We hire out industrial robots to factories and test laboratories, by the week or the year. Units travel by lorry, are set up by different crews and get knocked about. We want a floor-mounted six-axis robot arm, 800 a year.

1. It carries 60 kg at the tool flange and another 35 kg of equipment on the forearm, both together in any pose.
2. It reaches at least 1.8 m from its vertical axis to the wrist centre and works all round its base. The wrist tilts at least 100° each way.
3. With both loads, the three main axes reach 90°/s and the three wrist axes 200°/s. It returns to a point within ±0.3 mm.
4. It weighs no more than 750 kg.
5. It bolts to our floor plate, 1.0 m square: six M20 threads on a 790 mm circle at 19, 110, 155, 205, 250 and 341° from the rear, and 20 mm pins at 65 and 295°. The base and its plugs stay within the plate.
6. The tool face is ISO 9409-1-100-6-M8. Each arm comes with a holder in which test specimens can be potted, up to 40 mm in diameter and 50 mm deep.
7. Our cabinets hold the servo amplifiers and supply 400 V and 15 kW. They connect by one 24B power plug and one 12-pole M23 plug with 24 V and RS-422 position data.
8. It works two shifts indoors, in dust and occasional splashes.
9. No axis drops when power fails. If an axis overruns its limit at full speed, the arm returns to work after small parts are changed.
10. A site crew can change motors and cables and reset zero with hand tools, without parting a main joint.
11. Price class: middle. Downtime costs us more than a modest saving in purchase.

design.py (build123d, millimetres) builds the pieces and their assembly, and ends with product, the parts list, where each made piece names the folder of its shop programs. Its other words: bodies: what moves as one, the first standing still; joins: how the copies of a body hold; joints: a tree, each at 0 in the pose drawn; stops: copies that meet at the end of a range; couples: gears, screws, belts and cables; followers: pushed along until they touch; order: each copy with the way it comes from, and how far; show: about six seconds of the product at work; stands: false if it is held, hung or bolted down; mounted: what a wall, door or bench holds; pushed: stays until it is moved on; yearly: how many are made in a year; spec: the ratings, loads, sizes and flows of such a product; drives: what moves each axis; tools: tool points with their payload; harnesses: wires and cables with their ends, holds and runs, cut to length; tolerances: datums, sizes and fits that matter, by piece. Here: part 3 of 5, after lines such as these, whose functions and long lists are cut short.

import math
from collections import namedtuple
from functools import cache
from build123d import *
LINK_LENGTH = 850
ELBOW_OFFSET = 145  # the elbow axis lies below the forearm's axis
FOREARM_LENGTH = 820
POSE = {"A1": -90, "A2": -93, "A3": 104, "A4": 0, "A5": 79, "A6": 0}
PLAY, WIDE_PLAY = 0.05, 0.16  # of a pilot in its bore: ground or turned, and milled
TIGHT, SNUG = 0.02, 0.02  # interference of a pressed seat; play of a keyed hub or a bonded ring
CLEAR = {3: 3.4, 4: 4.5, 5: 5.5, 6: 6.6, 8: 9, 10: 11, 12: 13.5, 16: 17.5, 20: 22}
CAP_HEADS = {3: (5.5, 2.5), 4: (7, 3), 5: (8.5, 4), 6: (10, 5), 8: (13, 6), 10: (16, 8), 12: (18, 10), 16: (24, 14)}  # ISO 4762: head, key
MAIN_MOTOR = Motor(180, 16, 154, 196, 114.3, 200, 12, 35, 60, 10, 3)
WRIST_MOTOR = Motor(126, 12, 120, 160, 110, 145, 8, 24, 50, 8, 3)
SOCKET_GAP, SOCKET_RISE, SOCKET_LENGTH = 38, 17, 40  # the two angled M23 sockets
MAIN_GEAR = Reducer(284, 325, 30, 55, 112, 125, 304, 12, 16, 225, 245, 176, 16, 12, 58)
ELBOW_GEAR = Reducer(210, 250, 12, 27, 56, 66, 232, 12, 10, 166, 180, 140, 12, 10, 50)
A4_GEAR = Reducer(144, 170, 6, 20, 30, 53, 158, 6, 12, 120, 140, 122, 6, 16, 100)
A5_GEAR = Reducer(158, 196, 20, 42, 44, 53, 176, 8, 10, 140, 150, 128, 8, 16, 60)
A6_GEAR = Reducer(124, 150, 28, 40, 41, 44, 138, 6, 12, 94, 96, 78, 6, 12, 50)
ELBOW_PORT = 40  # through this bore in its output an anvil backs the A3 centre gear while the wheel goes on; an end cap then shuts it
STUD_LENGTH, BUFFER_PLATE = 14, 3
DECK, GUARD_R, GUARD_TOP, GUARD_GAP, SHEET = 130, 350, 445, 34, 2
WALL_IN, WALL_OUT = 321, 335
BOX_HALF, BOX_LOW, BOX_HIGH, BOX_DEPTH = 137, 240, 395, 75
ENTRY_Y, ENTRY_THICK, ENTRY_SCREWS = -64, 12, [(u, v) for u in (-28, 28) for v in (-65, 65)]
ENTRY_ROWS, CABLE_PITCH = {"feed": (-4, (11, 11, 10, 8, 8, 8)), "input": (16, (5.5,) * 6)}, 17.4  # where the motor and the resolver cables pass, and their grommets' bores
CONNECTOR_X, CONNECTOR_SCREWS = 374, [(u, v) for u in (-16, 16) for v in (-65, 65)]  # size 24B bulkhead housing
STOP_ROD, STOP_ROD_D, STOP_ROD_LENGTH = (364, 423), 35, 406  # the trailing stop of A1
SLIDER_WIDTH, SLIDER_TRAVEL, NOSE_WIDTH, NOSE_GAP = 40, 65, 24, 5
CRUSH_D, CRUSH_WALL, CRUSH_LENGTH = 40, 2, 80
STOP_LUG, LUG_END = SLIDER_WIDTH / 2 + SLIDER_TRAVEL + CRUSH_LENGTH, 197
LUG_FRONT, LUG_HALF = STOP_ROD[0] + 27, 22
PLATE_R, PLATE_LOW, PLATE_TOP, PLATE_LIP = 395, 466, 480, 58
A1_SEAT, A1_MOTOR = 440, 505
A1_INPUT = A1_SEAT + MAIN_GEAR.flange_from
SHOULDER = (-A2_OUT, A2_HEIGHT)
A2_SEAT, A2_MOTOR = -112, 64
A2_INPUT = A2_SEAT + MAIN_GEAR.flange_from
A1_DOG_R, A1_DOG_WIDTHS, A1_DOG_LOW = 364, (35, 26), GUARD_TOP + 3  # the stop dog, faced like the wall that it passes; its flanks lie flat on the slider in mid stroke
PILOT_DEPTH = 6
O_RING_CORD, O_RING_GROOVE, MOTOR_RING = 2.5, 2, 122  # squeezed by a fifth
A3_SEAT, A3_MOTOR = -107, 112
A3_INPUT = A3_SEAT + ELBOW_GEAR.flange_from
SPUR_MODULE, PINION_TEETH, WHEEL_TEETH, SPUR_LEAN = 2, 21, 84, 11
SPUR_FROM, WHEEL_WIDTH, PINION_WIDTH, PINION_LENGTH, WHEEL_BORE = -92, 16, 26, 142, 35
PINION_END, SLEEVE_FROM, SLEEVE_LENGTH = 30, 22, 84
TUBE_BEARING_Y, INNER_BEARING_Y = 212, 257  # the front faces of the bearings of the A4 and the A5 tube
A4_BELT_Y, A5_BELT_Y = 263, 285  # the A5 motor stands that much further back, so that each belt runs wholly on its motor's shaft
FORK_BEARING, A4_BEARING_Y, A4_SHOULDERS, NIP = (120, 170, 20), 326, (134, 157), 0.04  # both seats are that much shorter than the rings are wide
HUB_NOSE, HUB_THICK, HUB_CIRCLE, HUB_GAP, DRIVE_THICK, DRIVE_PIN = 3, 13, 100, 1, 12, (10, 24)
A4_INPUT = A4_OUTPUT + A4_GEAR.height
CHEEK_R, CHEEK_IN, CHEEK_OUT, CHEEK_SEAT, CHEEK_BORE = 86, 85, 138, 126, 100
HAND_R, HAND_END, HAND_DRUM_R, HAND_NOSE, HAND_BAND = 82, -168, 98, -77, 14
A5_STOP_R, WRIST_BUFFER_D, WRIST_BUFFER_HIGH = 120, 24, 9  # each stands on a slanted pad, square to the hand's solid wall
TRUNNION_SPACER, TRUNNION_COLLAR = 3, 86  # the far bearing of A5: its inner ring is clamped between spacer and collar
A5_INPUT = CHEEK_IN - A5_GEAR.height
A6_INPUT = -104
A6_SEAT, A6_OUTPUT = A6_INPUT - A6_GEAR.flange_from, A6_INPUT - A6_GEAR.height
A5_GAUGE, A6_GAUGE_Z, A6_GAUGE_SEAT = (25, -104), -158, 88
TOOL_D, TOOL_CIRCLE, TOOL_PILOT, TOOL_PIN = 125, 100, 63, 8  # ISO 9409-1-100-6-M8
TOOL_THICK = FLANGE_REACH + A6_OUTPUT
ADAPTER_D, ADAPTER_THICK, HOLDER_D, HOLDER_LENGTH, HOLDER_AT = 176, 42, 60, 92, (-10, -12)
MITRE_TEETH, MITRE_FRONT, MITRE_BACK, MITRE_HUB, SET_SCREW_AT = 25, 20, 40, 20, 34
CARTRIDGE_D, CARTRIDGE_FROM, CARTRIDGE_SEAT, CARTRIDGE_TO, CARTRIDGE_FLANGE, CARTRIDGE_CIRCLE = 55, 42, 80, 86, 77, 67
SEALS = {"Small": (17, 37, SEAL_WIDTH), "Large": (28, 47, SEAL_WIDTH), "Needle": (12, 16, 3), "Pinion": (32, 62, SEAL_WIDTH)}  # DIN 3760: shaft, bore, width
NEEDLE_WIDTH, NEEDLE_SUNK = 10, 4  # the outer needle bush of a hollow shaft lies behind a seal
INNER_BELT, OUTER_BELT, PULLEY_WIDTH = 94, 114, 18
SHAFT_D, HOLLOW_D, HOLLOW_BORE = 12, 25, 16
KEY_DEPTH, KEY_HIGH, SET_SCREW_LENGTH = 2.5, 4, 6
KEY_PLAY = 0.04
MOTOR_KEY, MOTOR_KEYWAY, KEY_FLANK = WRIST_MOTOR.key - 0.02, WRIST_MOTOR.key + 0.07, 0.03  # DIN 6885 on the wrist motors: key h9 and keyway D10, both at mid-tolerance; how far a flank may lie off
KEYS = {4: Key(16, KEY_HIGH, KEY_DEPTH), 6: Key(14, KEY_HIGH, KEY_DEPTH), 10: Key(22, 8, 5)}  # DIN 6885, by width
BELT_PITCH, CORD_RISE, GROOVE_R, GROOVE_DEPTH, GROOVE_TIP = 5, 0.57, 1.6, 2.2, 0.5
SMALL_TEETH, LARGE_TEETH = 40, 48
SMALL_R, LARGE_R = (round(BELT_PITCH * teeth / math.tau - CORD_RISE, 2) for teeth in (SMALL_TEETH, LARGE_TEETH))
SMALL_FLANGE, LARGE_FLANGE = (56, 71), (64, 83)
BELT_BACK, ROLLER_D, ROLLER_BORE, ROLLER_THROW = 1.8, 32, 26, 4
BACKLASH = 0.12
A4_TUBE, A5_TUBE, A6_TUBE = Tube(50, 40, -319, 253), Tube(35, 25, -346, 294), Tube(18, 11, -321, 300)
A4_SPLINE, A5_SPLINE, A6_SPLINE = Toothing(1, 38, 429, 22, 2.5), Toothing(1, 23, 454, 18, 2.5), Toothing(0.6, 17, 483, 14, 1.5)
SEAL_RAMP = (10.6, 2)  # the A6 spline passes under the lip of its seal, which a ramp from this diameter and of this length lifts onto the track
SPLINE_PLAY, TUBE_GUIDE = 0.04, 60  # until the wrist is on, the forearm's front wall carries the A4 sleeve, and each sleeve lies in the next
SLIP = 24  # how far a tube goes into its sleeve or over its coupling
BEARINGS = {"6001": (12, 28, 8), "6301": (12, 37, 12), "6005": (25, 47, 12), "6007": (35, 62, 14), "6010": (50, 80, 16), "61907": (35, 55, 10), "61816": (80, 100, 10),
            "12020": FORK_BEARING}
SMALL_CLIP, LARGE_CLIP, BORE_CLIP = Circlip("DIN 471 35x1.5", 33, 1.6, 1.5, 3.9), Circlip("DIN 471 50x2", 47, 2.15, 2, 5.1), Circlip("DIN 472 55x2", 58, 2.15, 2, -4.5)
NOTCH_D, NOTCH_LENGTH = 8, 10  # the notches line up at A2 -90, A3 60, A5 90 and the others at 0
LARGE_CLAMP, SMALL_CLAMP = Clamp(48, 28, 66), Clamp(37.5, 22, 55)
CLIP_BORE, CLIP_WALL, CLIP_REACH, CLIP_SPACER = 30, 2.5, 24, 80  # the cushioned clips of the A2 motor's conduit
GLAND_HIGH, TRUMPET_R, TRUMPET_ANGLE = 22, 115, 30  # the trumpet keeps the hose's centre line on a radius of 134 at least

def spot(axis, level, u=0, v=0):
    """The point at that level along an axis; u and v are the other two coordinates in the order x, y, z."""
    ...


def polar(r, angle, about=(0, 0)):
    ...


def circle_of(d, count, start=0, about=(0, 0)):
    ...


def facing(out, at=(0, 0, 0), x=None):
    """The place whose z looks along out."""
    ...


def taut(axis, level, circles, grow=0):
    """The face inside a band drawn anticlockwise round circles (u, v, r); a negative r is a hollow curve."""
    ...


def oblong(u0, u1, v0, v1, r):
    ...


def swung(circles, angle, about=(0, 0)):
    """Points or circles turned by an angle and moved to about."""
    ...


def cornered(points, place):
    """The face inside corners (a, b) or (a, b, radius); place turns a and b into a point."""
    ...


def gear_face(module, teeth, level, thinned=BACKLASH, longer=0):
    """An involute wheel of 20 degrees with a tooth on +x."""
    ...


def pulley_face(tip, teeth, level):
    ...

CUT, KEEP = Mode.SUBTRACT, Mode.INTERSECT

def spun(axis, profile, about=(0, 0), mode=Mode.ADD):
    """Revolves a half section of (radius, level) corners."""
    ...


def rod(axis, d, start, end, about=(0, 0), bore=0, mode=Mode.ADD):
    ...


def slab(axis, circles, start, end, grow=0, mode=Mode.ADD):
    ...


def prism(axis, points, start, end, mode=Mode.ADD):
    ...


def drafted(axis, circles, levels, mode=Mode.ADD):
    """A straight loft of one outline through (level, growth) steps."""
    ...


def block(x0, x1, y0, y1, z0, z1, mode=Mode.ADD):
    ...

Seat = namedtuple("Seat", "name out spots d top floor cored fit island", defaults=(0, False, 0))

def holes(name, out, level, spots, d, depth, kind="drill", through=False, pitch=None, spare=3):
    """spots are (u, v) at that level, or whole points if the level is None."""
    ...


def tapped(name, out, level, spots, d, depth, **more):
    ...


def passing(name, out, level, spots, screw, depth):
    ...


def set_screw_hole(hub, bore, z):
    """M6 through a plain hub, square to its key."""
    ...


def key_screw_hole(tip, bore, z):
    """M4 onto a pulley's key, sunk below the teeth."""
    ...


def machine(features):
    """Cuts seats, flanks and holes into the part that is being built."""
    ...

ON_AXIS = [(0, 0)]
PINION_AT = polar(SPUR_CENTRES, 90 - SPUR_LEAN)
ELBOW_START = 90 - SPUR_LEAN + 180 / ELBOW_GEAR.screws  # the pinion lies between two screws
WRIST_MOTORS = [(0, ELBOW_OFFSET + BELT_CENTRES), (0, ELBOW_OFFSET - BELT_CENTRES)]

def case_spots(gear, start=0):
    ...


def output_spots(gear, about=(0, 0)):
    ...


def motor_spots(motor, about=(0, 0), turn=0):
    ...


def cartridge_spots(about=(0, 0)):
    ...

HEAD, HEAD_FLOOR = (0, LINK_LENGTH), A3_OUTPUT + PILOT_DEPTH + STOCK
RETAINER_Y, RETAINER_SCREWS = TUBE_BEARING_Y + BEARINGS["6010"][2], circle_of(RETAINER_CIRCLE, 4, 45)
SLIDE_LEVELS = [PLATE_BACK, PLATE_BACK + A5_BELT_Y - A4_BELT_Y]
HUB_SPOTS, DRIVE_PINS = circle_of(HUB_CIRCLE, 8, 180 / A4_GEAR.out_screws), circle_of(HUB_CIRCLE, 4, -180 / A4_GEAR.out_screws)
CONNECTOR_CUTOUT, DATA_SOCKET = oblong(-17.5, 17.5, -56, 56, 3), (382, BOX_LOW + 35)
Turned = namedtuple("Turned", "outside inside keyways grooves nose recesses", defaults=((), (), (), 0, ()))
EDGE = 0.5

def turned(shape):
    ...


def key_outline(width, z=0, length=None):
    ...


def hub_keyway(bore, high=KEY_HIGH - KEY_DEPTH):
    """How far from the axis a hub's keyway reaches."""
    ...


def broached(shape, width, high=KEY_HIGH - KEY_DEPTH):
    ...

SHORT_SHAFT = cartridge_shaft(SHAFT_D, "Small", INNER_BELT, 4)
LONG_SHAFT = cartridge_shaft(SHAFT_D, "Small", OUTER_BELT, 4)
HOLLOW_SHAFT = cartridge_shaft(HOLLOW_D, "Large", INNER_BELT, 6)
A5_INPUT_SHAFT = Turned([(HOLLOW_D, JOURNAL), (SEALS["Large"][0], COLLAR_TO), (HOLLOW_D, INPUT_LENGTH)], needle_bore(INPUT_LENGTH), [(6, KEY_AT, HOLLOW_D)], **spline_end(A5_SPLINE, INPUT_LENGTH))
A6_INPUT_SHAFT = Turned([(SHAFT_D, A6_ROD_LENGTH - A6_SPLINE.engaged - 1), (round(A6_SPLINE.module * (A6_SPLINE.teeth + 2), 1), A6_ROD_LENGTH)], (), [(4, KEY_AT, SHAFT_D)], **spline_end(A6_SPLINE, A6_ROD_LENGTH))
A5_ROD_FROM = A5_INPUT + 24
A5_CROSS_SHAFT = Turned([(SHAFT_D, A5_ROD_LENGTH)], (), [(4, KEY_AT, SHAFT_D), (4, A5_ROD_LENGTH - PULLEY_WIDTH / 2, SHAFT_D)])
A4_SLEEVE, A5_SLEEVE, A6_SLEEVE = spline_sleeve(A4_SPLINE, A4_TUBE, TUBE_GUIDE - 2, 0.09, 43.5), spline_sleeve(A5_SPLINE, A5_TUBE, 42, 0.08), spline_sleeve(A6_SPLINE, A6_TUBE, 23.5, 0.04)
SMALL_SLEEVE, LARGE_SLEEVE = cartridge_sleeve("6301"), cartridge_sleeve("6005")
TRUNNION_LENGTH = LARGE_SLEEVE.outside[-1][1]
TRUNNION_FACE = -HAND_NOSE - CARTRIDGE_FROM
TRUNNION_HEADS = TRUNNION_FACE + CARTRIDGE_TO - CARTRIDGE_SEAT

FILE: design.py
TRUNNION_SLEEVE = LARGE_SLEEVE._replace(outside=[(CARTRIDGE_D - SNUG, TRUNNION_FACE), (BEARINGS["61816"][0] + TIGHT / 2, TRUNNION_FACE + TRUNNION_SPACER + BEARINGS["61816"][2]), (TRUNNION_COLLAR, TRUNNION_LENGTH)])
SLEEVE_CUTS = [passing("flange screws", "+Z", CARTRIDGE_TO - CARTRIDGE_FROM, cartridge_spots(), 5, CARTRIDGE_TO - CARTRIDGE_SEAT)]
TRUNNION_CUTS = [Seat("counterbores", "+Z", cartridge_spots(), 9.5, TRUNNION_LENGTH, TRUNNION_HEADS), passing("flange screws", "+Z", TRUNNION_HEADS, cartridge_spots(), 5, TRUNNION_HEADS - TRUNNION_FACE)]
SMALL_SEAT, LARGE_SEAT = (flange[0] + 2 * TIGHT for flange in (SMALL_FLANGE, LARGE_FLANGE))
WRIST_PULLEY = Turned([(SMALL_SEAT, 1), (2 * SMALL_R, PULLEY_WIDTH - 1), (SMALL_SEAT, PULLEY_WIDTH)], [(SHAFT_D + SNUG, PULLEY_WIDTH)])
HOLLOW_PULLEY = WRIST_PULLEY._replace(inside=[(HOLLOW_D + SNUG, PULLEY_WIDTH)])
MOTOR_PULLEY = Turned([(2 * LARGE_R, PULLEY_WIDTH), (40, 38)], [(WRIST_MOTOR.shaft + SNUG, 38)])
# The A4 pulley is shrunk on against its tube's bearing, and holds the A5 tube's between a shoulder and a circlip. The A5 pulley lies against that tube's rear circlip.
INNER_BEARING_BACK = INNER_BEARING_Y + BEARINGS["61907"][2]
A4_PULLEY_Y, A5_PULLEY_Y = RETAINER_Y, INNER_BEARING_BACK + SMALL_CLIP.thick

def pulley_rim(middle):
    """The teeth between the seats of their two flanges."""
    start = middle - PULLEY_WIDTH / 2
    return [(LARGE_SEAT, start + 1), (2 * LARGE_R, start + PULLEY_WIDTH - 1), (LARGE_SEAT, start + PULLEY_WIDTH)]


A4_RIM, A5_RIM = A4_BELT_Y - A4_PULLEY_Y, A5_BELT_Y - A5_PULLEY_Y
A4_PULLEY = Turned([(58, 2), (62, A4_RIM - PULLEY_WIDTH / 2), *pulley_rim(A4_RIM)], [(A4_TUBE.d - 0.09, INNER_BEARING_Y - A4_PULLEY_Y), (BEARINGS["61907"][1] - 2 * TIGHT, A4_RIM + PULLEY_WIDTH / 2)],
                   recesses=[(BORE_CLIP.groove, INNER_BEARING_BACK - A4_PULLEY_Y, INNER_BEARING_BACK + BORE_CLIP.slot - A4_PULLEY_Y)])
A5_PULLEY = Turned([(41, A5_RIM - PULLEY_WIDTH / 2), *pulley_rim(A5_RIM)], [(A5_TUBE.d + PLAY, A5_RIM + PULLEY_WIDTH / 2)])
COUPLING_Y = A6_TUBE.rear - SLIP
A6_COUPLING = Turned([(SHAFT_D, SLIP), (36, 80)], [(0, 37), (WRIST_MOTOR.shaft + SNUG, 80)], [(4, 14, SHAFT_D)])
COUPLING_SLOT = key_outline(MOTOR_KEYWAY, 70, 64)
PINION_SHAFT = Turned([(SPUR_MODULE * (PINION_TEETH + 2), PINION_WIDTH), (BEARINGS["6007"][0] + TIGHT / 2, PINION_WIDTH + BEARINGS["6007"][2]), (SEALS["Pinion"][0], 52), (PINION_END, PINION_LENGTH)],
                      (), [(10, PINION_LENGTH - 14, PINION_END)])  # the bearing passes clear of the seal's track, and the lip clear of the keyway
SPUR_WHEEL = Turned([(SPUR_MODULE * (WHEEL_TEETH + 2), WHEEL_WIDTH)], [(WHEEL_BORE - 2 * TIGHT, WHEEL_WIDTH)])
A3_COUPLING = Turned([(52, SLEEVE_LENGTH)], [(PINION_END + SNUG, 28), (MAIN_MOTOR.shaft + PLAY, SLEEVE_LENGTH)])
A3_KEY_HIGH = MAIN_MOTOR.key_high + (MAIN_MOTOR.shaft - PINION_END) / 2  # one keyway runs through both bores, so the pinion's key is as wide as the motor's
WRIST_PULLEY_CUTS, HOLLOW_PULLEY_CUTS = (key_screw_hole(SMALL_R, bore, PULLEY_WIDTH / 2) for bore in (SHAFT_D, HOLLOW_D))
A5_PULLEY_CUTS = key_screw_hole(LARGE_R, A5_TUBE.d, A5_RIM - 1)
MOTOR_PULLEY_CUTS = set_screw_hole(MOTOR_PULLEY.outside[1][0], WRIST_MOTOR.shaft, 29)
A3_COUPLING_CUTS = set_screw_hole(A3_COUPLING.outside[0][0], PINION_END, 14)
A6_COUPLING_CUTS = set_screw_hole(A6_COUPLING.outside[1][0], WRIST_MOTOR.shaft, 60)
INPUT_GEAR_CUTS = set_screw_hole(50, MAIN_MOTOR.shaft, 35)
COLLAR_D, COLLAR_WIDTH = 22, 12  # DIN 705
COLLAR_CUTS = set_screw_hole(COLLAR_D, SHAFT_D, COLLAR_WIDTH / 2)
CHEEK_CAP_FROM, CAP_FLANGE = CHEEK_IN - 5, 3  # the cap centres the A5 output in the cheek; its flange lies under the sixteen screws
CAP_TOP = CHEEK_SEAT + CAP_FLANGE - CHEEK_CAP_FROM
CHEEK_CAP = Turned([(CHEEK_BORE - PLAY, CAP_TOP - CAP_FLANGE), (150, CAP_TOP), (106, CHEEK_OUT - CHEEK_CAP_FROM - 2), (88, CHEEK_OUT - CHEEK_CAP_FROM)])
CHEEK_CAP_CUTS = [passing("A5 output screws", "+Z", CAP_TOP, output_spots(A5_GEAR), 8, CAP_FLANGE), tapped("puller holes", "+Z", CHEEK_OUT - CHEEK_CAP_FROM, circle_of(76, 2, 70), 4, 8)]
HUB_BORE, HUB_SUNK, DRIVE_SUNK = CARTRIDGE_FLANGE + 3, 8.5, 6.5
A4_HUB = Turned([(A4_SHOULDERS[0], HUB_THICK), (FORK_BEARING[0] - PLAY, HUB_THICK + HUB_NOSE)], [(HUB_BORE, HUB_THICK + HUB_NOSE)])
A4_HUB_CUTS = [Seat("counterbores", "-Z", HUB_SPOTS, 14, 0, HUB_SUNK), passing("hub screws", "-Z", HUB_SUNK, HUB_SPOTS, 8, HUB_THICK + HUB_NOSE - HUB_SUNK),
               holes("dowels", "-Z", 0, DRIVE_PINS, DRIVE_PIN[0], HUB_THICK + HUB_NOSE, "ream", True)]
DRIVE_FLANGE = Turned([(A4_GEAR.output - 2, DRIVE_THICK)], [(HUB_BORE, DRIVE_THICK)])
DRIVE_FLANGE_CUTS = [Seat("counterbores", "+Z", output_spots(A4_GEAR), 11, DRIVE_THICK, DRIVE_THICK - DRIVE_SUNK), passing("A4 output screws", "+Z", DRIVE_THICK - DRIVE_SUNK, output_spots(A4_GEAR), 6, DRIVE_THICK - DRIVE_SUNK),
                     holes("dowels", "-Z", 0, DRIVE_PINS, DRIVE_PIN[0], DRIVE_THICK, "ream", True)]  # drilled and reamed through flange and hub together, which then stay a pair
NOTCH_PIN = Turned([(NOTCH_D + 2 * TIGHT, NOTCH_LENGTH)])
TOOL_FLANGE = Turned([(TOOL_D, TOOL_THICK)], [(A6_GEAR.bore, TOOL_THICK - 8), (TOOL_PILOT, TOOL_THICK)])
TOOL_SPOTS = circle_of(TOOL_CIRCLE, 6, 30)
TOOL_FLANGE_CUTS = [
    Seat("counterbores", "+Z", output_spots(A6_GEAR), 11, TOOL_THICK, TOOL_THICK - 8),
    passing("A6 output screws", "+Z", TOOL_THICK - 8, output_spots(A6_GEAR), 6, TOOL_THICK - 8),
    tapped("tool screws", "+Z", TOOL_THICK, TOOL_SPOTS, 8, 14),
    holes("tool pin", "+Z", TOOL_THICK, [(-TOOL_CIRCLE / 2, 0)], TOOL_PIN, 8, "ream"),
    holes("A6 notch", "+X", TOOL_D / 2, [(0, A6_OUTPUT - A6_GAUGE_Z)], NOTCH_D, NOTCH_LENGTH, "ream"),
]
ADAPTER_TOP = PILOT_DEPTH + ADAPTER_THICK
TOOL_ADAPTER = Turned([(TOOL_PILOT - PLAY, PILOT_DEPTH), (2 * HAND_R, PILOT_DEPTH + 8), (ADAPTER_D, PILOT_DEPTH + 25), (ADAPTER_D - 6, ADAPTER_TOP)])
HOLDER_SPOT, HOLDER_PIN = (HOLDER_AT[0], -HOLDER_AT[1]), 20
TOOL_ADAPTER_CUTS = [
    Seat("counterbores", "+Z", TOOL_SPOTS, 15, ADAPTER_TOP, ADAPTER_TOP - 14),
    passing("tool screws", "+Z", ADAPTER_TOP - 14, TOOL_SPOTS, 8, ADAPTER_THICK - 14),
    tapped("holder screw", "+Z", ADAPTER_TOP, [HOLDER_SPOT], 12, 26),
    holes("holder pin", "+Z", ADAPTER_TOP, [polar(HOLDER_PIN, 0, HOLDER_SPOT)], TOOL_PIN, 8, "ream"),
    holes("tool pin", "-Z", PILOT_DEPTH, [(-TOOL_CIRCLE / 2, 0)], TOOL_PIN + 0.1, 9),
    tapped("rim screw", (*polar(1, 120), 0), None, [(*polar(ADAPTER_D / 2, 120), PILOT_DEPTH + 16)], 8, 14),
    holes("tommy hole", (*polar(1, 75), 0), None, [(*polar(ADAPTER_D / 2, 75), PILOT_DEPTH + 16)], 6, 10),
]
SPECIMEN_HOLDER = Turned([(HOLDER_D, HOLDER_LENGTH)], [(CLEAR[12], 22), (44, HOLDER_LENGTH)])  # a cup in which the specimen is potted
HOLDER_CUTS = [holes("holder pin", "-Z", 0, [(HOLDER_PIN, 0)], TOOL_PIN + 0.1, 9)]


def lathe_piece(shape, cuts=()):
    with BuildPart() as piece:
        turned(shape)
        machine(cuts)
    return piece.part


def make_short_shaft():
    return lathe_piece(SHORT_SHAFT)


def make_long_shaft():
    return lathe_piece(LONG_SHAFT)


def make_hollow_shaft():
    return lathe_piece(HOLLOW_SHAFT)


def hobbed(spline, start, end):
    """Cuts the gaps of an involute spline."""
    teeth = gear_face(spline.module, spline.teeth, start, longer=0.1).outer_wire()
    extrude(Face(Wire.make_circle(spline.module * spline.teeth / 2 + 3, Plane.XY.offset(start)), [teeth]), end - start, dir=(0, 0, 1), mode=CUT)


def splined_shaft(shape, spline):
    length = shape.outside[-1][1]
    with BuildPart() as shaft:
        turned(shape)
        hobbed(spline, length - spline.engaged - 1, length + 1)
    return shaft.part


def make_a5_input_shaft():
    return splined_shaft(A5_INPUT_SHAFT, A5_SPLINE)


def make_a6_input_shaft():
    (start, run), shoulder = SEAL_RAMP, A6_INPUT_SHAFT.grooves[0][1]
    with BuildPart() as shaft:
        add(splined_shaft(A6_INPUT_SHAFT, A6_SPLINE))
        spun("Z", [(start / 2, shoulder), (SHAFT_D - start / 2, shoulder - 2 * run), (SHAFT_D, shoulder)], mode=CUT)
    return shaft.part


def broach_face(spline):
    return gear_face(spline.module, spline.teeth, -1, BACKLASH - SPLINE_PLAY, 0.15)


def splined_sleeve(shape, spline):
    with BuildPart() as sleeve:
        turned(shape)
        extrude(broach_face(spline), shape.inside[0][1] + 2, dir=(0, 0, 1), mode=CUT)
    return sleeve.part


def make_a4_spline_sleeve():
    return splined_sleeve(A4_SLEEVE, A4_SPLINE)


def make_a5_spline_sleeve():
    return splined_sleeve(A5_SLEEVE, A5_SPLINE)


def make_a6_spline_sleeve():
    return splined_sleeve(A6_SLEEVE, A6_SPLINE)


def make_a5_cross_shaft():
    return lathe_piece(A5_CROSS_SHAFT)


def make_small_sleeve():
    return lathe_piece(SMALL_SLEEVE, SLEEVE_CUTS)


def make_large_sleeve():
    return lathe_piece(LARGE_SLEEVE, SLEEVE_CUTS)


def make_trunnion():
    return lathe_piece(TRUNNION_SLEEVE, TRUNNION_CUTS)


SPACER_BORE = BEARINGS["61816"][0] + 2 * PLAY


def make_trunnion_spacer():
    return plain_ring(SPACER_BORE, TRUNNION_COLLAR, TRUNNION_SPACER)


def make_a4_hub():
    return lathe_piece(A4_HUB, A4_HUB_CUTS)


def make_a4_drive_flange():
    return lathe_piece(DRIVE_FLANGE, DRIVE_FLANGE_CUTS)


def make_cheek_cap():
    return lathe_piece(CHEEK_CAP, CHEEK_CAP_CUTS)


def make_tool_flange():
    return lathe_piece(TOOL_FLANGE, TOOL_FLANGE_CUTS)


def make_tool_adapter():
    return lathe_piece(TOOL_ADAPTER, TOOL_ADAPTER_CUTS)


def make_specimen_holder():
    return lathe_piece(SPECIMEN_HOLDER, HOLDER_CUTS)


NOTCH_DEPTH = 1.5


def make_notch_pin():
    with BuildPart() as pin:
        turned(NOTCH_PIN)
        prism("X", [(0, NOTCH_LENGTH - NOTCH_DEPTH), (2 * NOTCH_DEPTH, NOTCH_LENGTH + NOTCH_DEPTH), (-2 * NOTCH_DEPTH, NOTCH_LENGTH + NOTCH_DEPTH)], -NOTCH_D, NOTCH_D, CUT)
    return pin.part


def tooth_span(shape):
    """From where to where the largest diameter runs."""
    k = max(range(len(shape.outside)), key=lambda n: shape.outside[n][0])
    return shape.outside[k - 1][1] if k else 0, shape.outside[k][1]


def toothed(shape, face, depth, key=0, cuts=()):
    tip, (start, end) = max(shape.outside)[0], tooth_span(shape)
    core = tip - 2 * depth - 0.4
    with BuildPart() as piece:
        turned(shape._replace(outside=[(core if d == tip else d, z) for d, z in shape.outside]))
        extrude(Face(face.outer_wire(), [Wire.make_circle(core / 2 - 0.7, Plane.XY.offset(start))]), end - start, dir=(0, 0, 1))
        if key:
            broached(shape, key, WRIST_MOTOR.key_high if round(key) == WRIST_MOTOR.key else KEY_HIGH - KEY_DEPTH)
        machine(cuts)
    return piece.part


def wheel(shape, teeth, key=0):
    return toothed(shape, gear_face(SPUR_MODULE, teeth, tooth_span(shape)[0]), 2.25 * SPUR_MODULE, key)


def pulley(shape, teeth, key, cuts):
    return toothed(shape, pulley_face(max(shape.outside)[0] / 2, teeth, tooth_span(shape)[0]), GROOVE_DEPTH, key, cuts)


def make_wrist_pulley():
    return pulley(WRIST_PULLEY, SMALL_TEETH, 4, WRIST_PULLEY_CUTS)


def make_hollow_pulley():
    return pulley(HOLLOW_PULLEY, SMALL_TEETH, 6, HOLLOW_PULLEY_CUTS)


def make_motor_pulley():
    return pulley(MOTOR_PULLEY, LARGE_TEETH, MOTOR_KEYWAY - KEY_PLAY, MOTOR_PULLEY_CUTS)


def make_a4_pulley():
    return pulley(A4_PULLEY, LARGE_TEETH, 6, ())


def make_a5_pulley():
    return pulley(A5_PULLEY, LARGE_TEETH, 6, A5_PULLEY_CUTS)


def make_pinion_shaft():
    return wheel(PINION_SHAFT, PINION_TEETH)


def make_spur_wheel():
    return wheel(SPUR_WHEEL, WHEEL_TEETH, 10)


def make_a3_coupling():
    with BuildPart() as sleeve:
        turned(A3_COUPLING)
        broached(A3_COUPLING, MAIN_MOTOR.key, A3_KEY_HIGH)
        machine(A3_COUPLING_CUTS)
    return sleeve.part


def make_a6_coupling():
    with BuildPart() as coupling:
        turned(A6_COUPLING)
        slab("X", COUPLING_SLOT, 10, 20, mode=CUT)
        machine(A6_COUPLING_CUTS)
    return coupling.part


SLIDER_BOX, SLIDER_STEP = (WALL_OUT + 1.5 - STOP_ROD[0], LUG_FRONT - STOP_ROD[0], -LUG_HALF, PLATE_LOW - NOSE_GAP - STOP_ROD[1]), (A1_DOG_R - 2 - STOP_ROD[0], LUG_HALF)
SLIDER_CUTS = [Seat("rod", "+Z", ON_AXIS, STOP_ROD_D + 0.1, SLIDER_WIDTH, -1, 0, True)]


def make_stop_slider():  # the base's wall keeps it from turning; the column's dog pushes its nose
    back, front, low, high = SLIDER_BOX
    with BuildPart() as slider:
        prism("Z", [(back, low), (front, low), (front, high), (SLIDER_STEP[0], high), (*SLIDER_STEP, 6), (back, SLIDER_STEP[1])], 0, SLIDER_WIDTH)
        for side in (-1, 1):
            block(back - 1, front + 1, SLIDER_STEP[1], high + 1, (SLIDER_WIDTH + side * NOSE_WIDTH) / 2, SLIDER_WIDTH / 2 + side * SLIDER_WIDTH, CUT)
        machine(SLIDER_CUTS)
    return slider.part


def make_crush_tube():  # renewed after a crash
    return plain_ring(CRUSH_D - 2 * CRUSH_WALL, CRUSH_D, CRUSH_LENGTH)


def tube_slot(width, z):
    """The open slot at a tube's end, which takes a key."""
    return key_outline(width + KEY_PLAY, z, 2 * 18)


def tube_shape(tube, key_y, clip, *clips_y):
    """A tube with the keyway of its pulley and the grooves of its circlips, which begin at clips_y."""
    length = tube.rear - tube.front
    return Turned([(tube.d, length)], [(tube.bore, length)], [(6, key_y - tube.front, tube.d)], [(clip.groove, y - tube.front, y + clip.slot - tube.front) for y in clips_y])


A4_TUBE_SHAPE = tube_shape(A4_TUBE, A4_PULLEY_Y + 13, LARGE_CLIP, TUBE_BEARING_Y - LARGE_CLIP.thick)
A5_TUBE_SHAPE = tube_shape(A5_TUBE, A5_BELT_Y - 2, SMALL_CLIP, INNER_BEARING_Y - SMALL_CLIP.thick, A5_PULLEY_Y - SMALL_CLIP.slot)


def pulley_tube(shape):
    (d, length), (width, key_at, _) = shape.outside[0], shape.keyways[0]
    with BuildPart() as piece:
        rod("Z", d, 0, length, bore=shape.inside[0][0])
        chamfer(piece.faces().sort_by(Axis.Z)[-1].outer_wire().edges(), EDGE)
        for groove, start, end in shape.grooves:
            rod("Z", d + 2, start, end, bore=groove, mode=CUT)
        slab("X", key_outline(width, key_at), d / 2 - KEY_DEPTH, d, mode=CUT)
    return piece.part


def make_a4_tube():
    return pulley_tube(A4_TUBE_SHAPE)


def make_a5_tube():
    return pulley_tube(A5_TUBE_SHAPE)


A6_TUBE_LENGTH = A6_TUBE.rear - A6_TUBE.front
A6_TUBE_CUTS = [holes("coupling seat", "+Z", A6_TUBE_LENGTH, ON_AXIS, SHAFT_D + 0.1, SLIP + 1, "ream")]


def make_a6_tube():
    with BuildPart() as piece:
        rod("Z", A6_TUBE.d, 0, A6_TUBE_LENGTH, bore=A6_TUBE.bore)
        machine(A6_TUBE_CUTS)
        slab("X", tube_slot(4, A6_TUBE_LENGTH), 4, A6_TUBE.d, mode=CUT)
    return piece.part


# ---------------------------------------------------------------- bought servo motors

def socket_mouth(m, side):
    return Vector(side * SOCKET_GAP / 2, m.square / 2 + SOCKET_RISE, -m.length + 4 + SOCKET_LENGTH)


def motor_frame(m):
    half = m.square / 2
    with BuildPart() as frame:
        prism("Z", [p for turn in range(0, 360, 90) for p in swung([(half, 0.64 * half, 2), (0.72 * half, 0.62 * half, 4), (0.62 * half, 0.72 * half, 4), (0.64 * half, half, 2)], turn)], -m.body, -m.flange)
        slab("Z", oblong(-half, half, -half, half, 16), -m.flange, 0)
        prism("Z", [p for turn in range(0, 360, 90) for p in swung([(0.86 * half, 0.42 * half, 4), (0.42 * half, 0.86 * half, 4)], turn)], -m.length, -m.body)
        chamfer(frame.faces().sort_by(Axis.Z)[0].edges(), 3)
        for z in (-m.flange - 24, -m.body + 42):  # the seams of the end shields
            extrude(Face(taut("Z", z, oblong(-half, half, -half, half, 1), 2).outer_wire(), [taut("Z", z, oblong(-half, half, -half, half, 2), -0.8).outer_wire()]), 1, dir=(0, 0, 1), mode=CUT)
        for at in circle_of(1.4 * half, 4, 45):  # the heads of the rear cover's screws
            spun("Z", [(0, -m.length), (4.5, -m.length), (4.5, -m.length - 2.5, 1.5), (0, -m.length - 2.5)], at)
        spun("Z", [(0, -m.length), (19, -m.length), (17, -m.length - 16, 3), (0, -m.length - 16)])
        spun("Z", [(0, 0), (m.pilot / 2 - PLAY / 2, 0), (m.pilot / 2 - PLAY / 2, 2.5), (m.pilot / 2 - 0.5, 3), (0, 3)])
        for side in (-1, 1):
            x, y, z = socket_mouth(m, side)
            block(x - 12, x + 12, 0.8 * half, y, z - SOCKET_LENGTH + 1, z - 15)
            spun("Z", [(0, z - SOCKET_LENGTH), (14, z - SOCKET_LENGTH, 5), (14, z - 13), (11.5, z - 13), (11.5, z), (10, z), (10, z - 12), (8, z - 12), (8, z - 1), (0, z - 1)], (x, y))
        spun("Z", [(0, 4), (m.shaft / 2 + 2.55, 4), (m.shaft / 2 + 2.55, -m.flange), (0.85 * half, -m.flange), (0.85 * half, -m.body + 6), (0.4 * half, -m.body + 6), (0.4 * half, -m.length + 6), (0, -m.length + 6)], mode=CUT)
        machine([passing("flange screws", "+Z", 0, motor_spots(m), m.screw, m.flange)])
    return frame.part


def motor_stator(m):
    with BuildPart() as stator:
        r, bore, front, rear = 0.425 * m.square, 0.25 * m.square, -m.flange - 2, -m.body + 42
        spun("Z", [(bore, front - 12), (bore + 3, front - 12), (bore + 3, front, 5), (r - 6, front, 5), (r - 6, front - 12), (r, front - 12),
                   (r, rear + 12), (r - 6, rear + 12), (r - 6, rear, 5), (bore + 3, rear, 5), (bore + 3, rear + 12), (bore, rear + 12)])
    return stator.part


def motor_brake(m):
    with BuildPart() as brake:
        rod("Z", 0.65 * m.square, -m.body + 6, -m.body + 36, bore=m.shaft + 5.1)
    return brake.part


def motor_resolver(m):
    with BuildPart() as resolver:
        rod("Z", 0.4 * m.square, -m.length + 12, -m.length + 32, bore=17.6)
    return resolver.part


def motor_rotor(m, key):
    with BuildPart() as rotor:
        r, magnets = m.shaft / 2, 0.25 * m.square - 0.8
        spun("Z", [(0, m.stub), (r - 1, m.stub), (r, m.stub - 1), (r, 5), (r + 2.5, 5), (r + 2.5, -m.flange - 0.1), (r + 7, -m.flange - 0.1), (r + 7, -m.flange - 14), (magnets, -m.flange - 14),
                   (magnets, -m.body + 54), (r + 7, -m.body + 54), (r + 7, -m.body + 40), (0.3 * m.square, -m.body + 40), (0.3 * m.square, -m.body + 36.1), (r + 2.5, -m.body + 36.1),
                   (r + 2.5, -m.body), (8.5, -m.body), (8.5, -m.length + 10), (0, -m.length + 10)])
        slab("X", key_outline(key, m.stub / 2 + 3, m.stub - 14), r - 3, r + m.key_high)
    return rotor.part


def make_main_motor():
    return motor_frame(MAIN_MOTOR)


def make_main_stator():
    return motor_stator(MAIN_MOTOR)


def make_main_brake():
    return motor_brake(MAIN_MOTOR)


def make_main_resolver():
    return motor_resolver(MAIN_MOTOR)


def make_main_rotor():
    return motor_rotor(MAIN_MOTOR, MAIN_MOTOR.key)


def make_wrist_motor():
    return motor_frame(WRIST_MOTOR)


def make_wrist_stator():
    return motor_stator(WRIST_MOTOR)


def make_wrist_brake():
    return motor_brake(WRIST_MOTOR)


def make_wrist_resolver():
    return motor_resolver(WRIST_MOTOR)


def make_wrist_rotor():
    return motor_rotor(WRIST_MOTOR, MOTOR_KEY)


# ---------------------------------------------------------------- bought reducers: case, output, input, main bearings and lip seal; teeth left out

def race(g):
    """Section of a main bearing, and the levels of the two."""
    size = min(g.height / 7, (g.body - g.carrier) / 2 - 4)
    return size, (4, g.case_end - 1.7 * size - 1)


def reducer_case(g):
    size, (low, high) = race(g)
    r, seat = g.body / 2 - PLAY / 2, g.carrier / 2 + size
    with BuildPart() as case:
        spun("Z", [(seat, 0), (r - 1, 0), (r, 1), (r, g.flange_from), (g.flange / 2, g.flange_from), (g.flange / 2, g.flange_to, 1), (r, g.flange_to), (r, g.case_end), (seat, g.case_end),
                   (seat, high), (g.carrier / 2 + 1, high), (g.carrier / 2 + 1, low + size), (seat, low + size)])
        if g is not A4_GEAR:  # that one is sealed in itself
            rod("Z", g.body + 2, o_ring_level(g) - 1.7, o_ring_level(g) + 1.7, bore=g.body - 2 * O_RING_GROOVE, mode=CUT)
        machine([passing("case screws", "+Z", g.flange_to, case_spots(g), g.screw, g.flange_to - g.flange_from),
                 *([Seat("counterbores", "+Z", case_spots(g), 15, g.flange_to, g.flange_to - A5_SUNK),
                    holes("jacking holes", "+Z", g.flange_to, circle_of(g.circle, 2, 162), 5, g.flange_to - g.flange_from, through=True)] if g is A5_GEAR else [])])
    return case.part


A5_SUNK = 5


def o_ring_level(g):
    return g.flange_from - 6


def make_o_ring(g):
    with BuildPart() as ring:
        Torus(g.body / 2 - O_RING_GROOVE + O_RING_CORD / 2, O_RING_CORD / 2)
    return ring.part


def make_motor_o_ring():
    with BuildPart() as ring:
        Torus((MOTOR_RING + O_RING_CORD) / 2, O_RING_CORD / 2)
    return ring.part


def reducer_bearing(g):
    with BuildPart() as bearing:
        rod("Z", g.carrier + 2 * race(g)[0], 0, race(g)[0], bore=g.carrier + 0.1)
    return bearing.part


def reducer_seal(g):  # its lip is drawn free, and presses on the output
    size, r = race(g)[0], g.carrier / 2
    with BuildPart() as seal:
        low = g.case_end - 0.7 * size
        spun("Z", [(r + size, g.case_end), (r + size, low), (r + 0.85 * size, low), (r + 0.85 * size, g.case_end - 1.5), (r + 0.65 * size, g.case_end - 1.5), (r + 0.6 * size, low), (r + 0.32 * size, low), (r + 0.45 * size, g.case_end)])
    return seal.part


def output_threads(g):
    return tapped("output screws", "+Z", g.height, output_spots(g), g.out_screw, 1.5 * g.out_screw + 6)


def reducer_output(g):
    size, (low, high) = race(g)
    r, lip = g.carrier / 2, g.carrier / 2 + 0.4 * size
    middle = {A4_GEAR: [((HUB_BORE - PLAY) / 2, g.height), ((HUB_BORE - PLAY) / 2, g.height + 3), (29, g.height + 3), (29, g.height), (15, g.height), (15, g.height - 10)],
              A5_GEAR: [(CHEEK_BORE / 2, g.height), (CHEEK_BORE / 2, g.height - 6), (0, g.height - 6), (0, g.height - 10)],
              A6_GEAR: [(g.bore / 2 - PLAY / 2, g.height), (g.bore / 2 - PLAY / 2, g.height + 4), (0, g.height + 4), (0, g.height - 10)],
              ELBOW_GEAR: [(ELBOW_PORT / 2, g.height), (ELBOW_PORT / 2, g.height - 10)],
              MAIN_GEAR: [(5, g.height), (5, g.height - 10)]}[g]
    with BuildPart() as output:
        spun("Z", [(g.bore / 2, 0), (lip, 0), (lip, low - 0.05), (r, low - 0.05), (r, high + size + 0.05), (lip, high + size + 0.05), (lip, g.case_end + 1),
                   (g.output / 2 - PLAY / 2, g.case_end + 1), (g.output / 2 - PLAY / 2, g.height - 0.8), (g.output / 2 - 0.8, g.height), *middle, (g.bore / 2, g.height - 10),
                   (g.bore / 2, 14), (g.bore / 2 + 4, 14), (g.bore / 2 + 4, 6), (g.bore / 2, 6)])
        machine([output_threads(g)])
    return output.part


def input_gear(motor_face):
    """The sun pinion of a main reducer, keyed on the shaft of a motor whose flange is that far before the input face."""
    m, tip = MAIN_MOTOR, MAIN_GEAR.bore / 2 - 0.5
    with BuildPart() as gear:
        spun("Z", [(m.shaft / 2 + SNUG / 2, 5), (25, 5), (25, m.stub + 10), (18, m.stub + 17), (18, motor_face + 85), (tip, motor_face + 85), (tip, motor_face + 108), (0, motor_face + 108), (0, m.stub + 2), (m.shaft / 2 + SNUG / 2, m.stub + 2)])
        block(0, hub_keyway(m.shaft, m.key_high), -m.key / 2, m.key / 2, 0, m.stub + 2, CUT)
        machine(INPUT_GEAR_CUTS)
    return gear.part


def input_rim(g):
    """The outside of a reducer's input, with the bearing that locates it."""
    r = g.bore / 2 - 0.05
    return [(r, 0), (r, 6.05), (r + 4, 6.05), (r + 4, 13.95), (r, 13.95), (r, g.height - 10.1)]


def wave_generator(g, hub, depth):
    bore = SHAFT_D + PLAY
    with BuildPart() as plug:
        spun("Z", [(bore / 2, hub), (11, hub), (11, 0), *input_rim(g), (0, g.height - 10.1), (0, depth), (bore / 2, depth)])
        block(0, hub_keyway(SHAFT_D), -2.02, 2.02, hub - 1, depth, CUT)
    return plug.part


def make_a1_input_gear():
    return input_gear(A1_MOTOR - A1_INPUT)


def make_a2_input_gear():
    return input_gear(A2_MOTOR - A2_INPUT)


def make_a3_centre_gear():
    g, end = ELBOW_GEAR, A3_INPUT - SPUR_FROM
    with BuildPart() as gear:
        spun("Z", [(0, end - WHEEL_WIDTH), (WHEEL_BORE / 2, end - WHEEL_WIDTH), (WHEEL_BORE / 2, end), (22, end), (22, 0), *input_rim(g), (0, g.height - 10.1)])
        slab("X", key_outline(10, end - WHEEL_WIDTH / 2, WHEEL_WIDTH - 1), 14, WHEEL_BORE / 2 + KEY_HIGH - KEY_DEPTH)
    return gear.part


def make_a4_wave_generator():
    g, s = A4_GEAR, A4_SPLINE
    r, start = s.module * (s.teeth / 2 + 1), A4_INPUT - s.mouth
    end = start - s.engaged
    with BuildPart() as plug:
        spun("Z", [(14.5, end), (r - s.nose, end), (r, end + s.nose), (r, start), (r - s.nose, start), (r - s.nose, 0), *input_rim(g), (14.5, g.height - 10.1)])
        hobbed(s, end - 1, start + 1)
    return plug.part


def make_a5_wave_generator():
    return wave_generator(A5_GEAR, -3, A5_ROD_FROM - A5_INPUT)


def make_a6_wave_generator():
    return wave_generator(A6_GEAR, INNER_BELT + A6_INPUT + 1.5, INNER_BELT + A6_INPUT + PULLEY_WIDTH + 2)  # clear of the shaft's collar and tip


def make_main_reducer_case():
    return reducer_case(MAIN_GEAR)


def make_main_reducer_output():
    return reducer_output(MAIN_GEAR)


def make_main_reducer_bearing():
    return reducer_bearing(MAIN_GEAR)


def make_main_reducer_seal():
    return reducer_seal(MAIN_GEAR)


def make_a3_reducer_case():
    return reducer_case(ELBOW_GEAR)


def make_a3_reducer_output():
    return reducer_output(ELBOW_GEAR)


def make_a3_reducer_bearing():
    return reducer_bearing(ELBOW_GEAR)


def make_a3_reducer_seal():
    return reducer_seal(ELBOW_GEAR)


def make_a4_reducer_case():
    return reducer_case(A4_GEAR)


def make_a4_reducer_output():
    return reducer_output(A4_GEAR)


def make_a4_reducer_bearing():
    return reducer_bearing(A4_GEAR)


def make_a4_reducer_seal():
    return reducer_seal(A4_GEAR)


def make_a5_reducer_case():
    return reducer_case(A5_GEAR)


def make_a5_reducer_output():
    return reducer_output(A5_GEAR)


def make_a5_reducer_bearing():
    return reducer_bearing(A5_GEAR)


def make_a5_reducer_seal():
    return reducer_seal(A5_GEAR)


def make_a6_reducer_case():
    return reducer_case(A6_GEAR)

def make_a6_reducer_output():
    return reducer_output(A6_GEAR)


def make_a6_reducer_bearing():
    return reducer_bearing(A6_GEAR)


def make_a6_reducer_seal():
    return reducer_seal(A6_GEAR)


# ---------------------------------------------------------------- other bought parts

def mitre_gear(bore, key):
    """Module 2, 25 straight teeth; the apex at the origin, a tooth on +x."""
    def flank(size):
        points = [Vector(MITRE_TEETH + (rise - 0.2) * 0.7071, side * half, MITRE_TEETH - (rise + 0.2) * 0.7071) * size
                  for side in (-1, 1) for rise, half in ((-2.8, 1.85), (0, 1.46), (1.9, 0.62))[::-side]]
        return Face(Wire([Edge.make_three_point_arc(*points[:3]), Edge.make_line(points[2], points[3]), Edge.make_three_point_arc(*points[3:]), Edge.make_line(points[5], points[0])]))
    tooth = Solid.make_loft([flank(1).outer_wire(), flank(0.71).outer_wire()], True)
    with BuildPart() as gear:
        spun("Z", [(0, MITRE_FRONT), (14.5, MITRE_FRONT), (16, 18.5), (23.2, 26.8), (MITRE_HUB, 30), (MITRE_HUB, MITRE_BACK), (0, MITRE_BACK)])
        rod("Z", bore + SNUG, 0, MITRE_BACK, mode=CUT)
        rod("X", 4, 0, MITRE_HUB + 1, (0, SET_SCREW_AT), mode=CUT)
        block(0, hub_keyway(bore), -key / 2 - 0.02, key / 2 + 0.02, 0, MITRE_BACK + 1, CUT)
        with PolarLocations(0, MITRE_TEETH):
            add(tooth)
    return gear.part


def make_mitre_gear():
    return mitre_gear(SHAFT_D, 4)


def make_hollow_mitre_gear():
    return mitre_gear(HOLLOW_D, 6)


def plain_ring(bore, d, width):
    with BuildPart() as ring:
        rod("Z", d, 0, width, bore=bore)
    return ring.part


def ball_row(name, play=0):
    """The balls, or the crossed rollers, drawn as one ring."""
    bore, d, width = BEARINGS[name]
    if name == "12020":
        return Solid.revolve(cornered(circle_of(0.3 * (d - bore) + 3 * play, 4, 0, ((d + bore) / 4, width / 2)), lambda r, z: Vector(r, 0, z)), 360, Axis.Z)
    return Solid.make_torus((d + bore) / 4, 0.15 * (d - bore) + play, Plane.XY.offset(width / 2))


def make_inner_ring(name, bonded=False):
    bore, d, width = BEARINGS[name]
    with BuildPart() as ring:
        rod("Z", bore + 0.32 * (d - bore), 0, width, bore=bore + (SNUG if bonded else -TIGHT / 2))
        add(ball_row(name))
    return ring.part


def make_outer_ring(name, bonded=False):
    bore, d, width = BEARINGS[name]
    r = (d - SNUG * bonded) / 2
    inner, lip = (bore + 0.32 * (d - bore)) / 2 + PLAY, d / 2 - 0.16 * (d - bore)
    with BuildPart() as ring:
        spun("Z", [(inner, 0.3), (lip, 0.3), (lip, 0), (r, 0), (r, width), (lip, width), (lip, width - 0.3), (inner, width - 0.3)])
        add(ball_row(name, PLAY), mode=CUT)
    return ring.part


def make_needle_bush():  # a drawn cup comes oversize and takes its size from the ground seat
    return plain_ring(SHAFT_D + 0.04, HOLLOW_BORE + TIGHT, NEEDLE_WIDTH)


def make_shim(bore):
    return plain_ring(bore + 0.1, bore + 3.6, CARTRIDGE_FROM - MITRE_BACK)


def make_shaft_seal(size):
    """Its open side, toward the oil, at z = 0; jacket and lip are drawn as they come, a little into bore and shaft."""
    shaft, bore, width = SEALS[size]
    lip, jacket, wall = shaft / 2 - 0.15, bore / 2 + 0.1, min(1.5, (bore - shaft) / 6)
    with BuildPart() as seal:
        spun("Z", [(jacket, 0), (jacket, width), (lip + 0.5, width), (lip, 0.25 * width), (lip + 0.5, 0.1 * width), (lip + 1.6 * wall, 0.1 * width), (lip + 1.6 * wall, width - wall), (jacket - wall, width - wall), (jacket - wall, 0)])
    return seal.part


def make_sleeve_o_ring():
    with BuildPart() as ring:
        Torus(CARTRIDGE_D / 2 - O_RING_GROOVE + O_RING_CORD / 2, O_RING_CORD / 2)
    return ring.part


def make_belt(wheels):
    """15 wide, drawn from the pulleys' tips outward, without its teeth"""
    with BuildPart() as belt:
        slab("Z", wheels, -7.5, 7.5, BELT_BACK - 0.02)
        slab("Z", wheels, -8, 8, 0.02, CUT)
    return belt.part


def make_wrist_belt(belt):
    wheels = [(0, 0, SMALL_R), (belt.centres, 0, SMALL_R)]
    wheels.insert(2 if belt.roller[1] > 0 else 1, (*belt.roller, -ROLLER_D / 2 - BELT_BACK))
    return make_belt(wheels)


def make_key(width):
    with BuildPart() as key:
        slab("X", key_outline(width), 0, KEYS[width].high)
    return key.part


def hex_socket(key, top, depth):
    prism("Z", circle_of(key / math.cos(math.pi / 6), 6), top - depth, top + 1, CUT)


@cache
def make_cap_screw(d, length):
    head, key = CAP_HEADS[d]
    with BuildPart() as screw:
        spun("Z", [(0, -length), (d / 2 - 0.6, -length), (d / 2, 0.6 - length), (d / 2, 0), (head / 2, 0), (head / 2, 0.9 * d), (head / 2 - 0.1 * d, d), (0, d)])
        hex_socket(key, d, 0.55 * d)
    return screw.part


def make_set_screw(d):
    with BuildPart() as screw:
        spun("Z", [(0, -SET_SCREW_LENGTH), (0.35 * d, -SET_SCREW_LENGTH), (d / 2, 0.15 * d - SET_SCREW_LENGTH), (d / 2, 0), (0, 0)])
        hex_socket(d / 2, 0, 2.5)
    return screw.part


def make_dowel(d, length):
    with BuildPart() as pin:
        rod("Z", d + TIGHT / 2, 0, length)
        chamfer(pin.edges().filter_by(GeomType.CIRCLE), 1)
    return pin.part


def make_shaft_collar():
    with BuildPart() as collar:
        rod("Z", COLLAR_D, 0, COLLAR_WIDTH, bore=SHAFT_D + SNUG)
        machine(COLLAR_CUTS)
    return collar.part


ROLLER_FROM, ROLLER_WIDTH, ECCENTRIC_SEAT = 2, 16, 11


def make_roller_eccentric():  # a pin spanner in its two holes turns it about the screw
    r, top = ROLLER_BORE / 2, ROLLER_FROM + ROLLER_WIDTH + 1
    with BuildPart() as hub:
        spun("Z", [(0, 0), (r + 1.5, 0), (r + 1.5, ROLLER_FROM - PLAY), (r, ROLLER_FROM - PLAY), (r, top - 1 + PLAY), (r + 1.5, top - 1 + PLAY), (r + 1.5, top), (0, top)], (ROLLER_THROW, 0))
        machine([passing("screw", "+Z", top, ON_AXIS, 8, top), Seat("counterbore", "+Z", ON_AXIS, 14, top, ECCENTRIC_SEAT), holes("spanner", "+Z", top, [(12, -5), (12, 5)], 3, 4)])
    return hub.part


def make_nut(d, flats, high):
    with BuildPart() as nut:
        prism("Z", circle_of(flats / math.cos(math.pi / 6), 6), 0, high)
        rod("Z", d, -1, high + 1, mode=CUT)
    return nut.part


SPACER_LENGTH = BOX_DEPTH - SHEET


def make_spacer(d, flats, length):
    with BuildPart() as spacer:
        prism("Z", circle_of(flats / math.cos(math.pi / 6), 6), 0, length)
        rod("Z", d, -10, 0)
        rod("Z", d, length - 12, length + 1, mode=CUT)
    return spacer.part


def make_oil_plug():
    with BuildPart() as plug:
        spun("Z", [(0, -8), (5, -8), (5, 0), (7, 0), (7, 3, 0.5), (0, 3)])
        hex_socket(5, 3, 5)
    return plug.part


def make_gauge_cartridge(reach):
    with BuildPart() as gauge:
        spun("Z", [(0, -reach), (2, 2 - reach), (2, -12), (5, -12), (5, 0), (7, 0), (7, 5), (10, 5), (10, 16, 2), (0, 16)])
        prism("Z", circle_of(19.6, 6), 0, 4)
    return gauge.part


def make_cap(bore, d):
    skirt = bore + 0.8  # squeezed into the bore
    with BuildPart() as cap:
        spun("Z", [(0, 2.5), (d / 2, 2.5, 1.5), (d / 2, 0), (skirt / 2, 0), (skirt / 2, -5), (bore / 2 - 1, -6), (bore / 2 - 2, -6), (bore / 2 - 2, 0), (0, 0)])
    return cap.part


def make_stop_buffer(stop):
    with BuildPart() as buffer:
        spun("Z", [(0, BUFFER_PLATE), (stop.d / 2, BUFFER_PLATE), (stop.d / 2 - 1, stop.length, 4), (0, stop.length)])
    return buffer.part


def make_buffer_foot(stop):
    with BuildPart() as foot:
        rod("Z", stop.d - 4, 0, BUFFER_PLATE)
        rod("Z", stop.stud, -STUD_LENGTH, 0)
    return foot.part


def make_stop_rod():
    with BuildPart() as shaft:
        rod("Z", STOP_ROD_D - SNUG, -STOP_ROD_LENGTH / 2, STOP_ROD_LENGTH / 2)
        chamfer(shaft.edges().filter_by(GeomType.CIRCLE), 1)
        for side in (-1, 1):
            rod("Z", STOP_ROD_D + 2, side * LUG_END, side * (LUG_END + SMALL_CLIP.slot), bore=SMALL_CLIP.groove, mode=CUT)
    return shaft.part


def make_circlip(clip):
    """Of even width"""
    edges = sorted((clip.groove, clip.groove + 2 * clip.width))
    with BuildPart() as ring:
        rod("Z", edges[1], 0, clip.thick, bore=edges[0])
        block(0, edges[1], -2, 2, -1, clip.thick + 1, CUT)
        for side in (-1, 1):
            rod("Z", 2, -1, clip.thick + 1, polar(clip.groove / 2 + 0.6 * clip.width, side * 14), mode=CUT)
    return ring.part


HOSE_PORT = 22


def make_drain_fitting():
    with BuildPart() as fitting:
        prism("Z", circle_of(19.6, 6), 0, 8)
        rod("Z", 16, 8, HOSE_PORT)
        rod("Z", 10, -8, 0)
        rod("Z", 7, -8, HOSE_PORT, mode=CUT)
    return fitting.part


def make_drain_cock():
    with BuildPart() as cock:
        prism("Z", circle_of(27.7, 6), 1, 9)
        spun("Z", [(0, -HOSE_PORT), (7, -HOSE_PORT), (7, -13), (8, -13), (8, 9), (10, 9), (10, 26, 2), (0, 26)])
        rod("Z", 7, -HOSE_PORT, 18, mode=CUT)
    return cock.part


def entry_hole(row, n):
    return ENTRY_ROWS[row][0], (2.5 - n) * CABLE_PITCH


def make_cable_entry():
    with BuildPart() as frame:
        slab("Z", oblong(-46, 46, -72, 72, 5), -ENTRY_THICK, 0)
        machine([passing("screws", "+Z", 0, ENTRY_SCREWS, 5, ENTRY_THICK),
                 *(holes("grommet", "+Z", 0, [entry_hole(row, n)], d, ENTRY_THICK, through=True) for row, (_, bores) in ENTRY_ROWS.items() for n, d in enumerate(bores))])
    return frame.part


def make_wrist_buffer():
    with BuildPart() as buffer:
        spun("Z", [(0, -10), (3, -10), (3, 0), (WRIST_BUFFER_D / 2, 0), (WRIST_BUFFER_D / 2 - 1, WRIST_BUFFER_HIGH, 3), (0, WRIST_BUFFER_HIGH)])
    return buffer.part


CLAMP_FOOT = 9


def make_hose_clamp(clamp):
    with BuildPart() as holder:
        slab("Z", [(0, side * clamp.span / 2, 10) for side in (-1, 1)], 0, CLAMP_FOOT)
        rod("X", clamp.bore + 6, -10, 10, (0, clamp.rise))
        rod("X", clamp.bore, -11, 11, (0, clamp.rise), mode=CUT)
        machine([passing("screws", "+Z", CLAMP_FOOT, [(0, side * clamp.span / 2) for side in (-1, 1)], 6, CLAMP_FOOT)])
    return holder.part


def make_hose_gland():
    with BuildPart() as gland:
        spun("Z", [(0, -12), (25, -12), (25, 0), (26, 0), (26, GLAND_HIGH, 1), (0, GLAND_HIGH)])
        prism("Z", circle_of(66, 6), 0, 7)
        rod("Z", SMALL_CLAMP.bore, -13, GLAND_HIGH + 1, mode=CUT)
    return gland.part


def make_gland_trumpet():
    """It swivels in the gland with the outer hose."""
    arcs = [[spot("Y", 0, *polar(r, 180 - TRUMPET_ANGLE * k / 2, (SMALL_CLAMP.bore / 2 + TRUMPET_R, GLAND_HIGH))) for k in range(3)] for r in (TRUMPET_R, TRUMPET_R - 4)]
    section = Wire([*(Edge.make_three_point_arc(*arc) for arc in arcs), *(Edge.make_line(arcs[0][k], arcs[1][k]) for k in (0, 2))])
    with BuildPart() as trumpet:
        revolve(Face(section), Axis.Z)
    return trumpet.part


CLIP_EYE = (0, CLIP_REACH, CLIP_BORE / 2 + CLIP_WALL)


def make_cable_clip():
    with BuildPart() as clip:
        slab("Z", [(0, 0, 7), (0, CLIP_REACH - 7, 7)], 0, CLIP_WALL)
        rod("X", CLIP_BORE + 2 * CLIP_WALL - 0.2, -7.5, 7.5, CLIP_EYE[1:], CLIP_BORE)
        machine([passing("screw", "+Z", CLIP_WALL, ON_AXIS, 6, CLIP_WALL)])
    return clip.part


def make_power_socket():  # size 24B bulkhead housing with its insert
    with BuildPart() as socket:
        slab("Z", oblong(-22, 22, -71, 71, 4), 0, 4)
        slab("Z", oblong(-19, 19, -59, 59, 4), 4, 26)
        slab("Z", CONNECTOR_CUTOUT, -2, 0, -0.3)
        machine([passing("screws", "+Z", 4, CONNECTOR_SCREWS, 4, 4)])
    return socket.part


def make_power_plug():  # its hood, with the locking levers and the gland of the cabinet's cable
    with BuildPart() as hood:
        drafted("Z", oblong(-22, 22, -61, 61, 7), [(16, 0), (30, 0), (31, -1), (74, -2), (78, -5)])
        slab("Z", oblong(-19, 19, -59, 59, 4), 15, 26, mode=CUT)
        spun("Y", [(0, -55), (12, -55), (12, -78, 4), (0, -78)], (0, 53))
        for y in (-38, 38):
            rod("X", 7, -27, 27, (y, 34))
    return hood.part


def make_data_socket():
    with BuildPart() as socket:
        spun("Z", [(0, -10), (10, -10), (10, 0), (13, 0), (13, 4), (11.5, 4), (11.5, 24), (10, 24), (10, 12), (0, 12)])
    return socket.part


# ---------------------------------------------------------------- where things stand

LINK = Pos(0, *SHOULDER) * Rot(90 + POSE["A2"], 0, 0)
ARM = LINK * Pos(0, 0, LINK_LENGTH) * Rot(POSE["A3"] - 90, 0, 0)
WRIST = ARM * Pos(0, -FOREARM_LENGTH, ELBOW_OFFSET)
HAND = WRIST * Rot(POSE["A5"] - 90, 0, 0)
FLANGE = HAND * facing("-Z", (0, 0, A6_OUTPUT), "+X")
ADAPTER = FLANGE * Pos(0, 0, TOOL_THICK - PILOT_DEPTH)
HOLDER = ADAPTER * Pos(*HOLDER_SPOT, ADAPTER_TOP)

MAIN_GEARS = [facing("-Z", (0, 0, A1_INPUT), "+X"), facing("-X", spot("X", A2_INPUT, *SHOULDER), "+Y")]
MAIN_OUTPUTS = [MAIN_GEARS[0], LINK * facing("-X", (A2_INPUT, 0, 0), "+Y")]
GEAR_3 = ARM * facing("-X", (A3_INPUT, 0, 0), (0, *polar(1, ELBOW_START)))
OUTPUT_3 = LINK * facing("-X", (A3_INPUT, *HEAD), "+Y")
GEAR_4 = WRIST * facing("-Y", (0, A4_INPUT, 0), "+X")
DRIVE_4, HUB_4 = (GEAR_4 * Pos(0, 0, A4_GEAR.height + z) for z in (0, DRIVE_THICK + HUB_GAP))
GEAR_5, OUTPUT_5 = (link * facing("+X", (A5_INPUT, 0, 0), "+Y") for link in (HAND, WRIST))
GEAR_6 = HAND * facing("-Z", (0, 0, A6_INPUT), "+X")
CASE_6 = GEAR_6 * Rot(0, 0, 15)

TO_WHEEL = (0, *polar(1, 270 - SPUR_LEAN))
MAIN_MOTORS = [facing("-Z", (0, 0, A1_MOTOR), "-Y"), facing("-X", spot("X", A2_MOTOR, *SHOULDER), "+Y"), ARM * facing("-X", spot("X", A3_MOTOR, *PINION_AT), (0, *polar(1, 180 - SPUR_LEAN)))]
MAIN_ROTORS = [*MAIN_MOTORS[:2], ARM * facing("-X", spot("X", A3_MOTOR, *PINION_AT), TO_WHEEL)]
PINION = ARM * facing("+X", spot("X", SPUR_FROM, *PINION_AT), TO_WHEEL)
WHEEL_KEY = (0, *polar(1, 90 - SPUR_LEAN + 180 / WHEEL_TEETH))
SLIDES = [ARM * facing("+Y", spot("Y", level, *at), "+X") for at, level in zip(WRIST_MOTORS, SLIDE_LEVELS)]
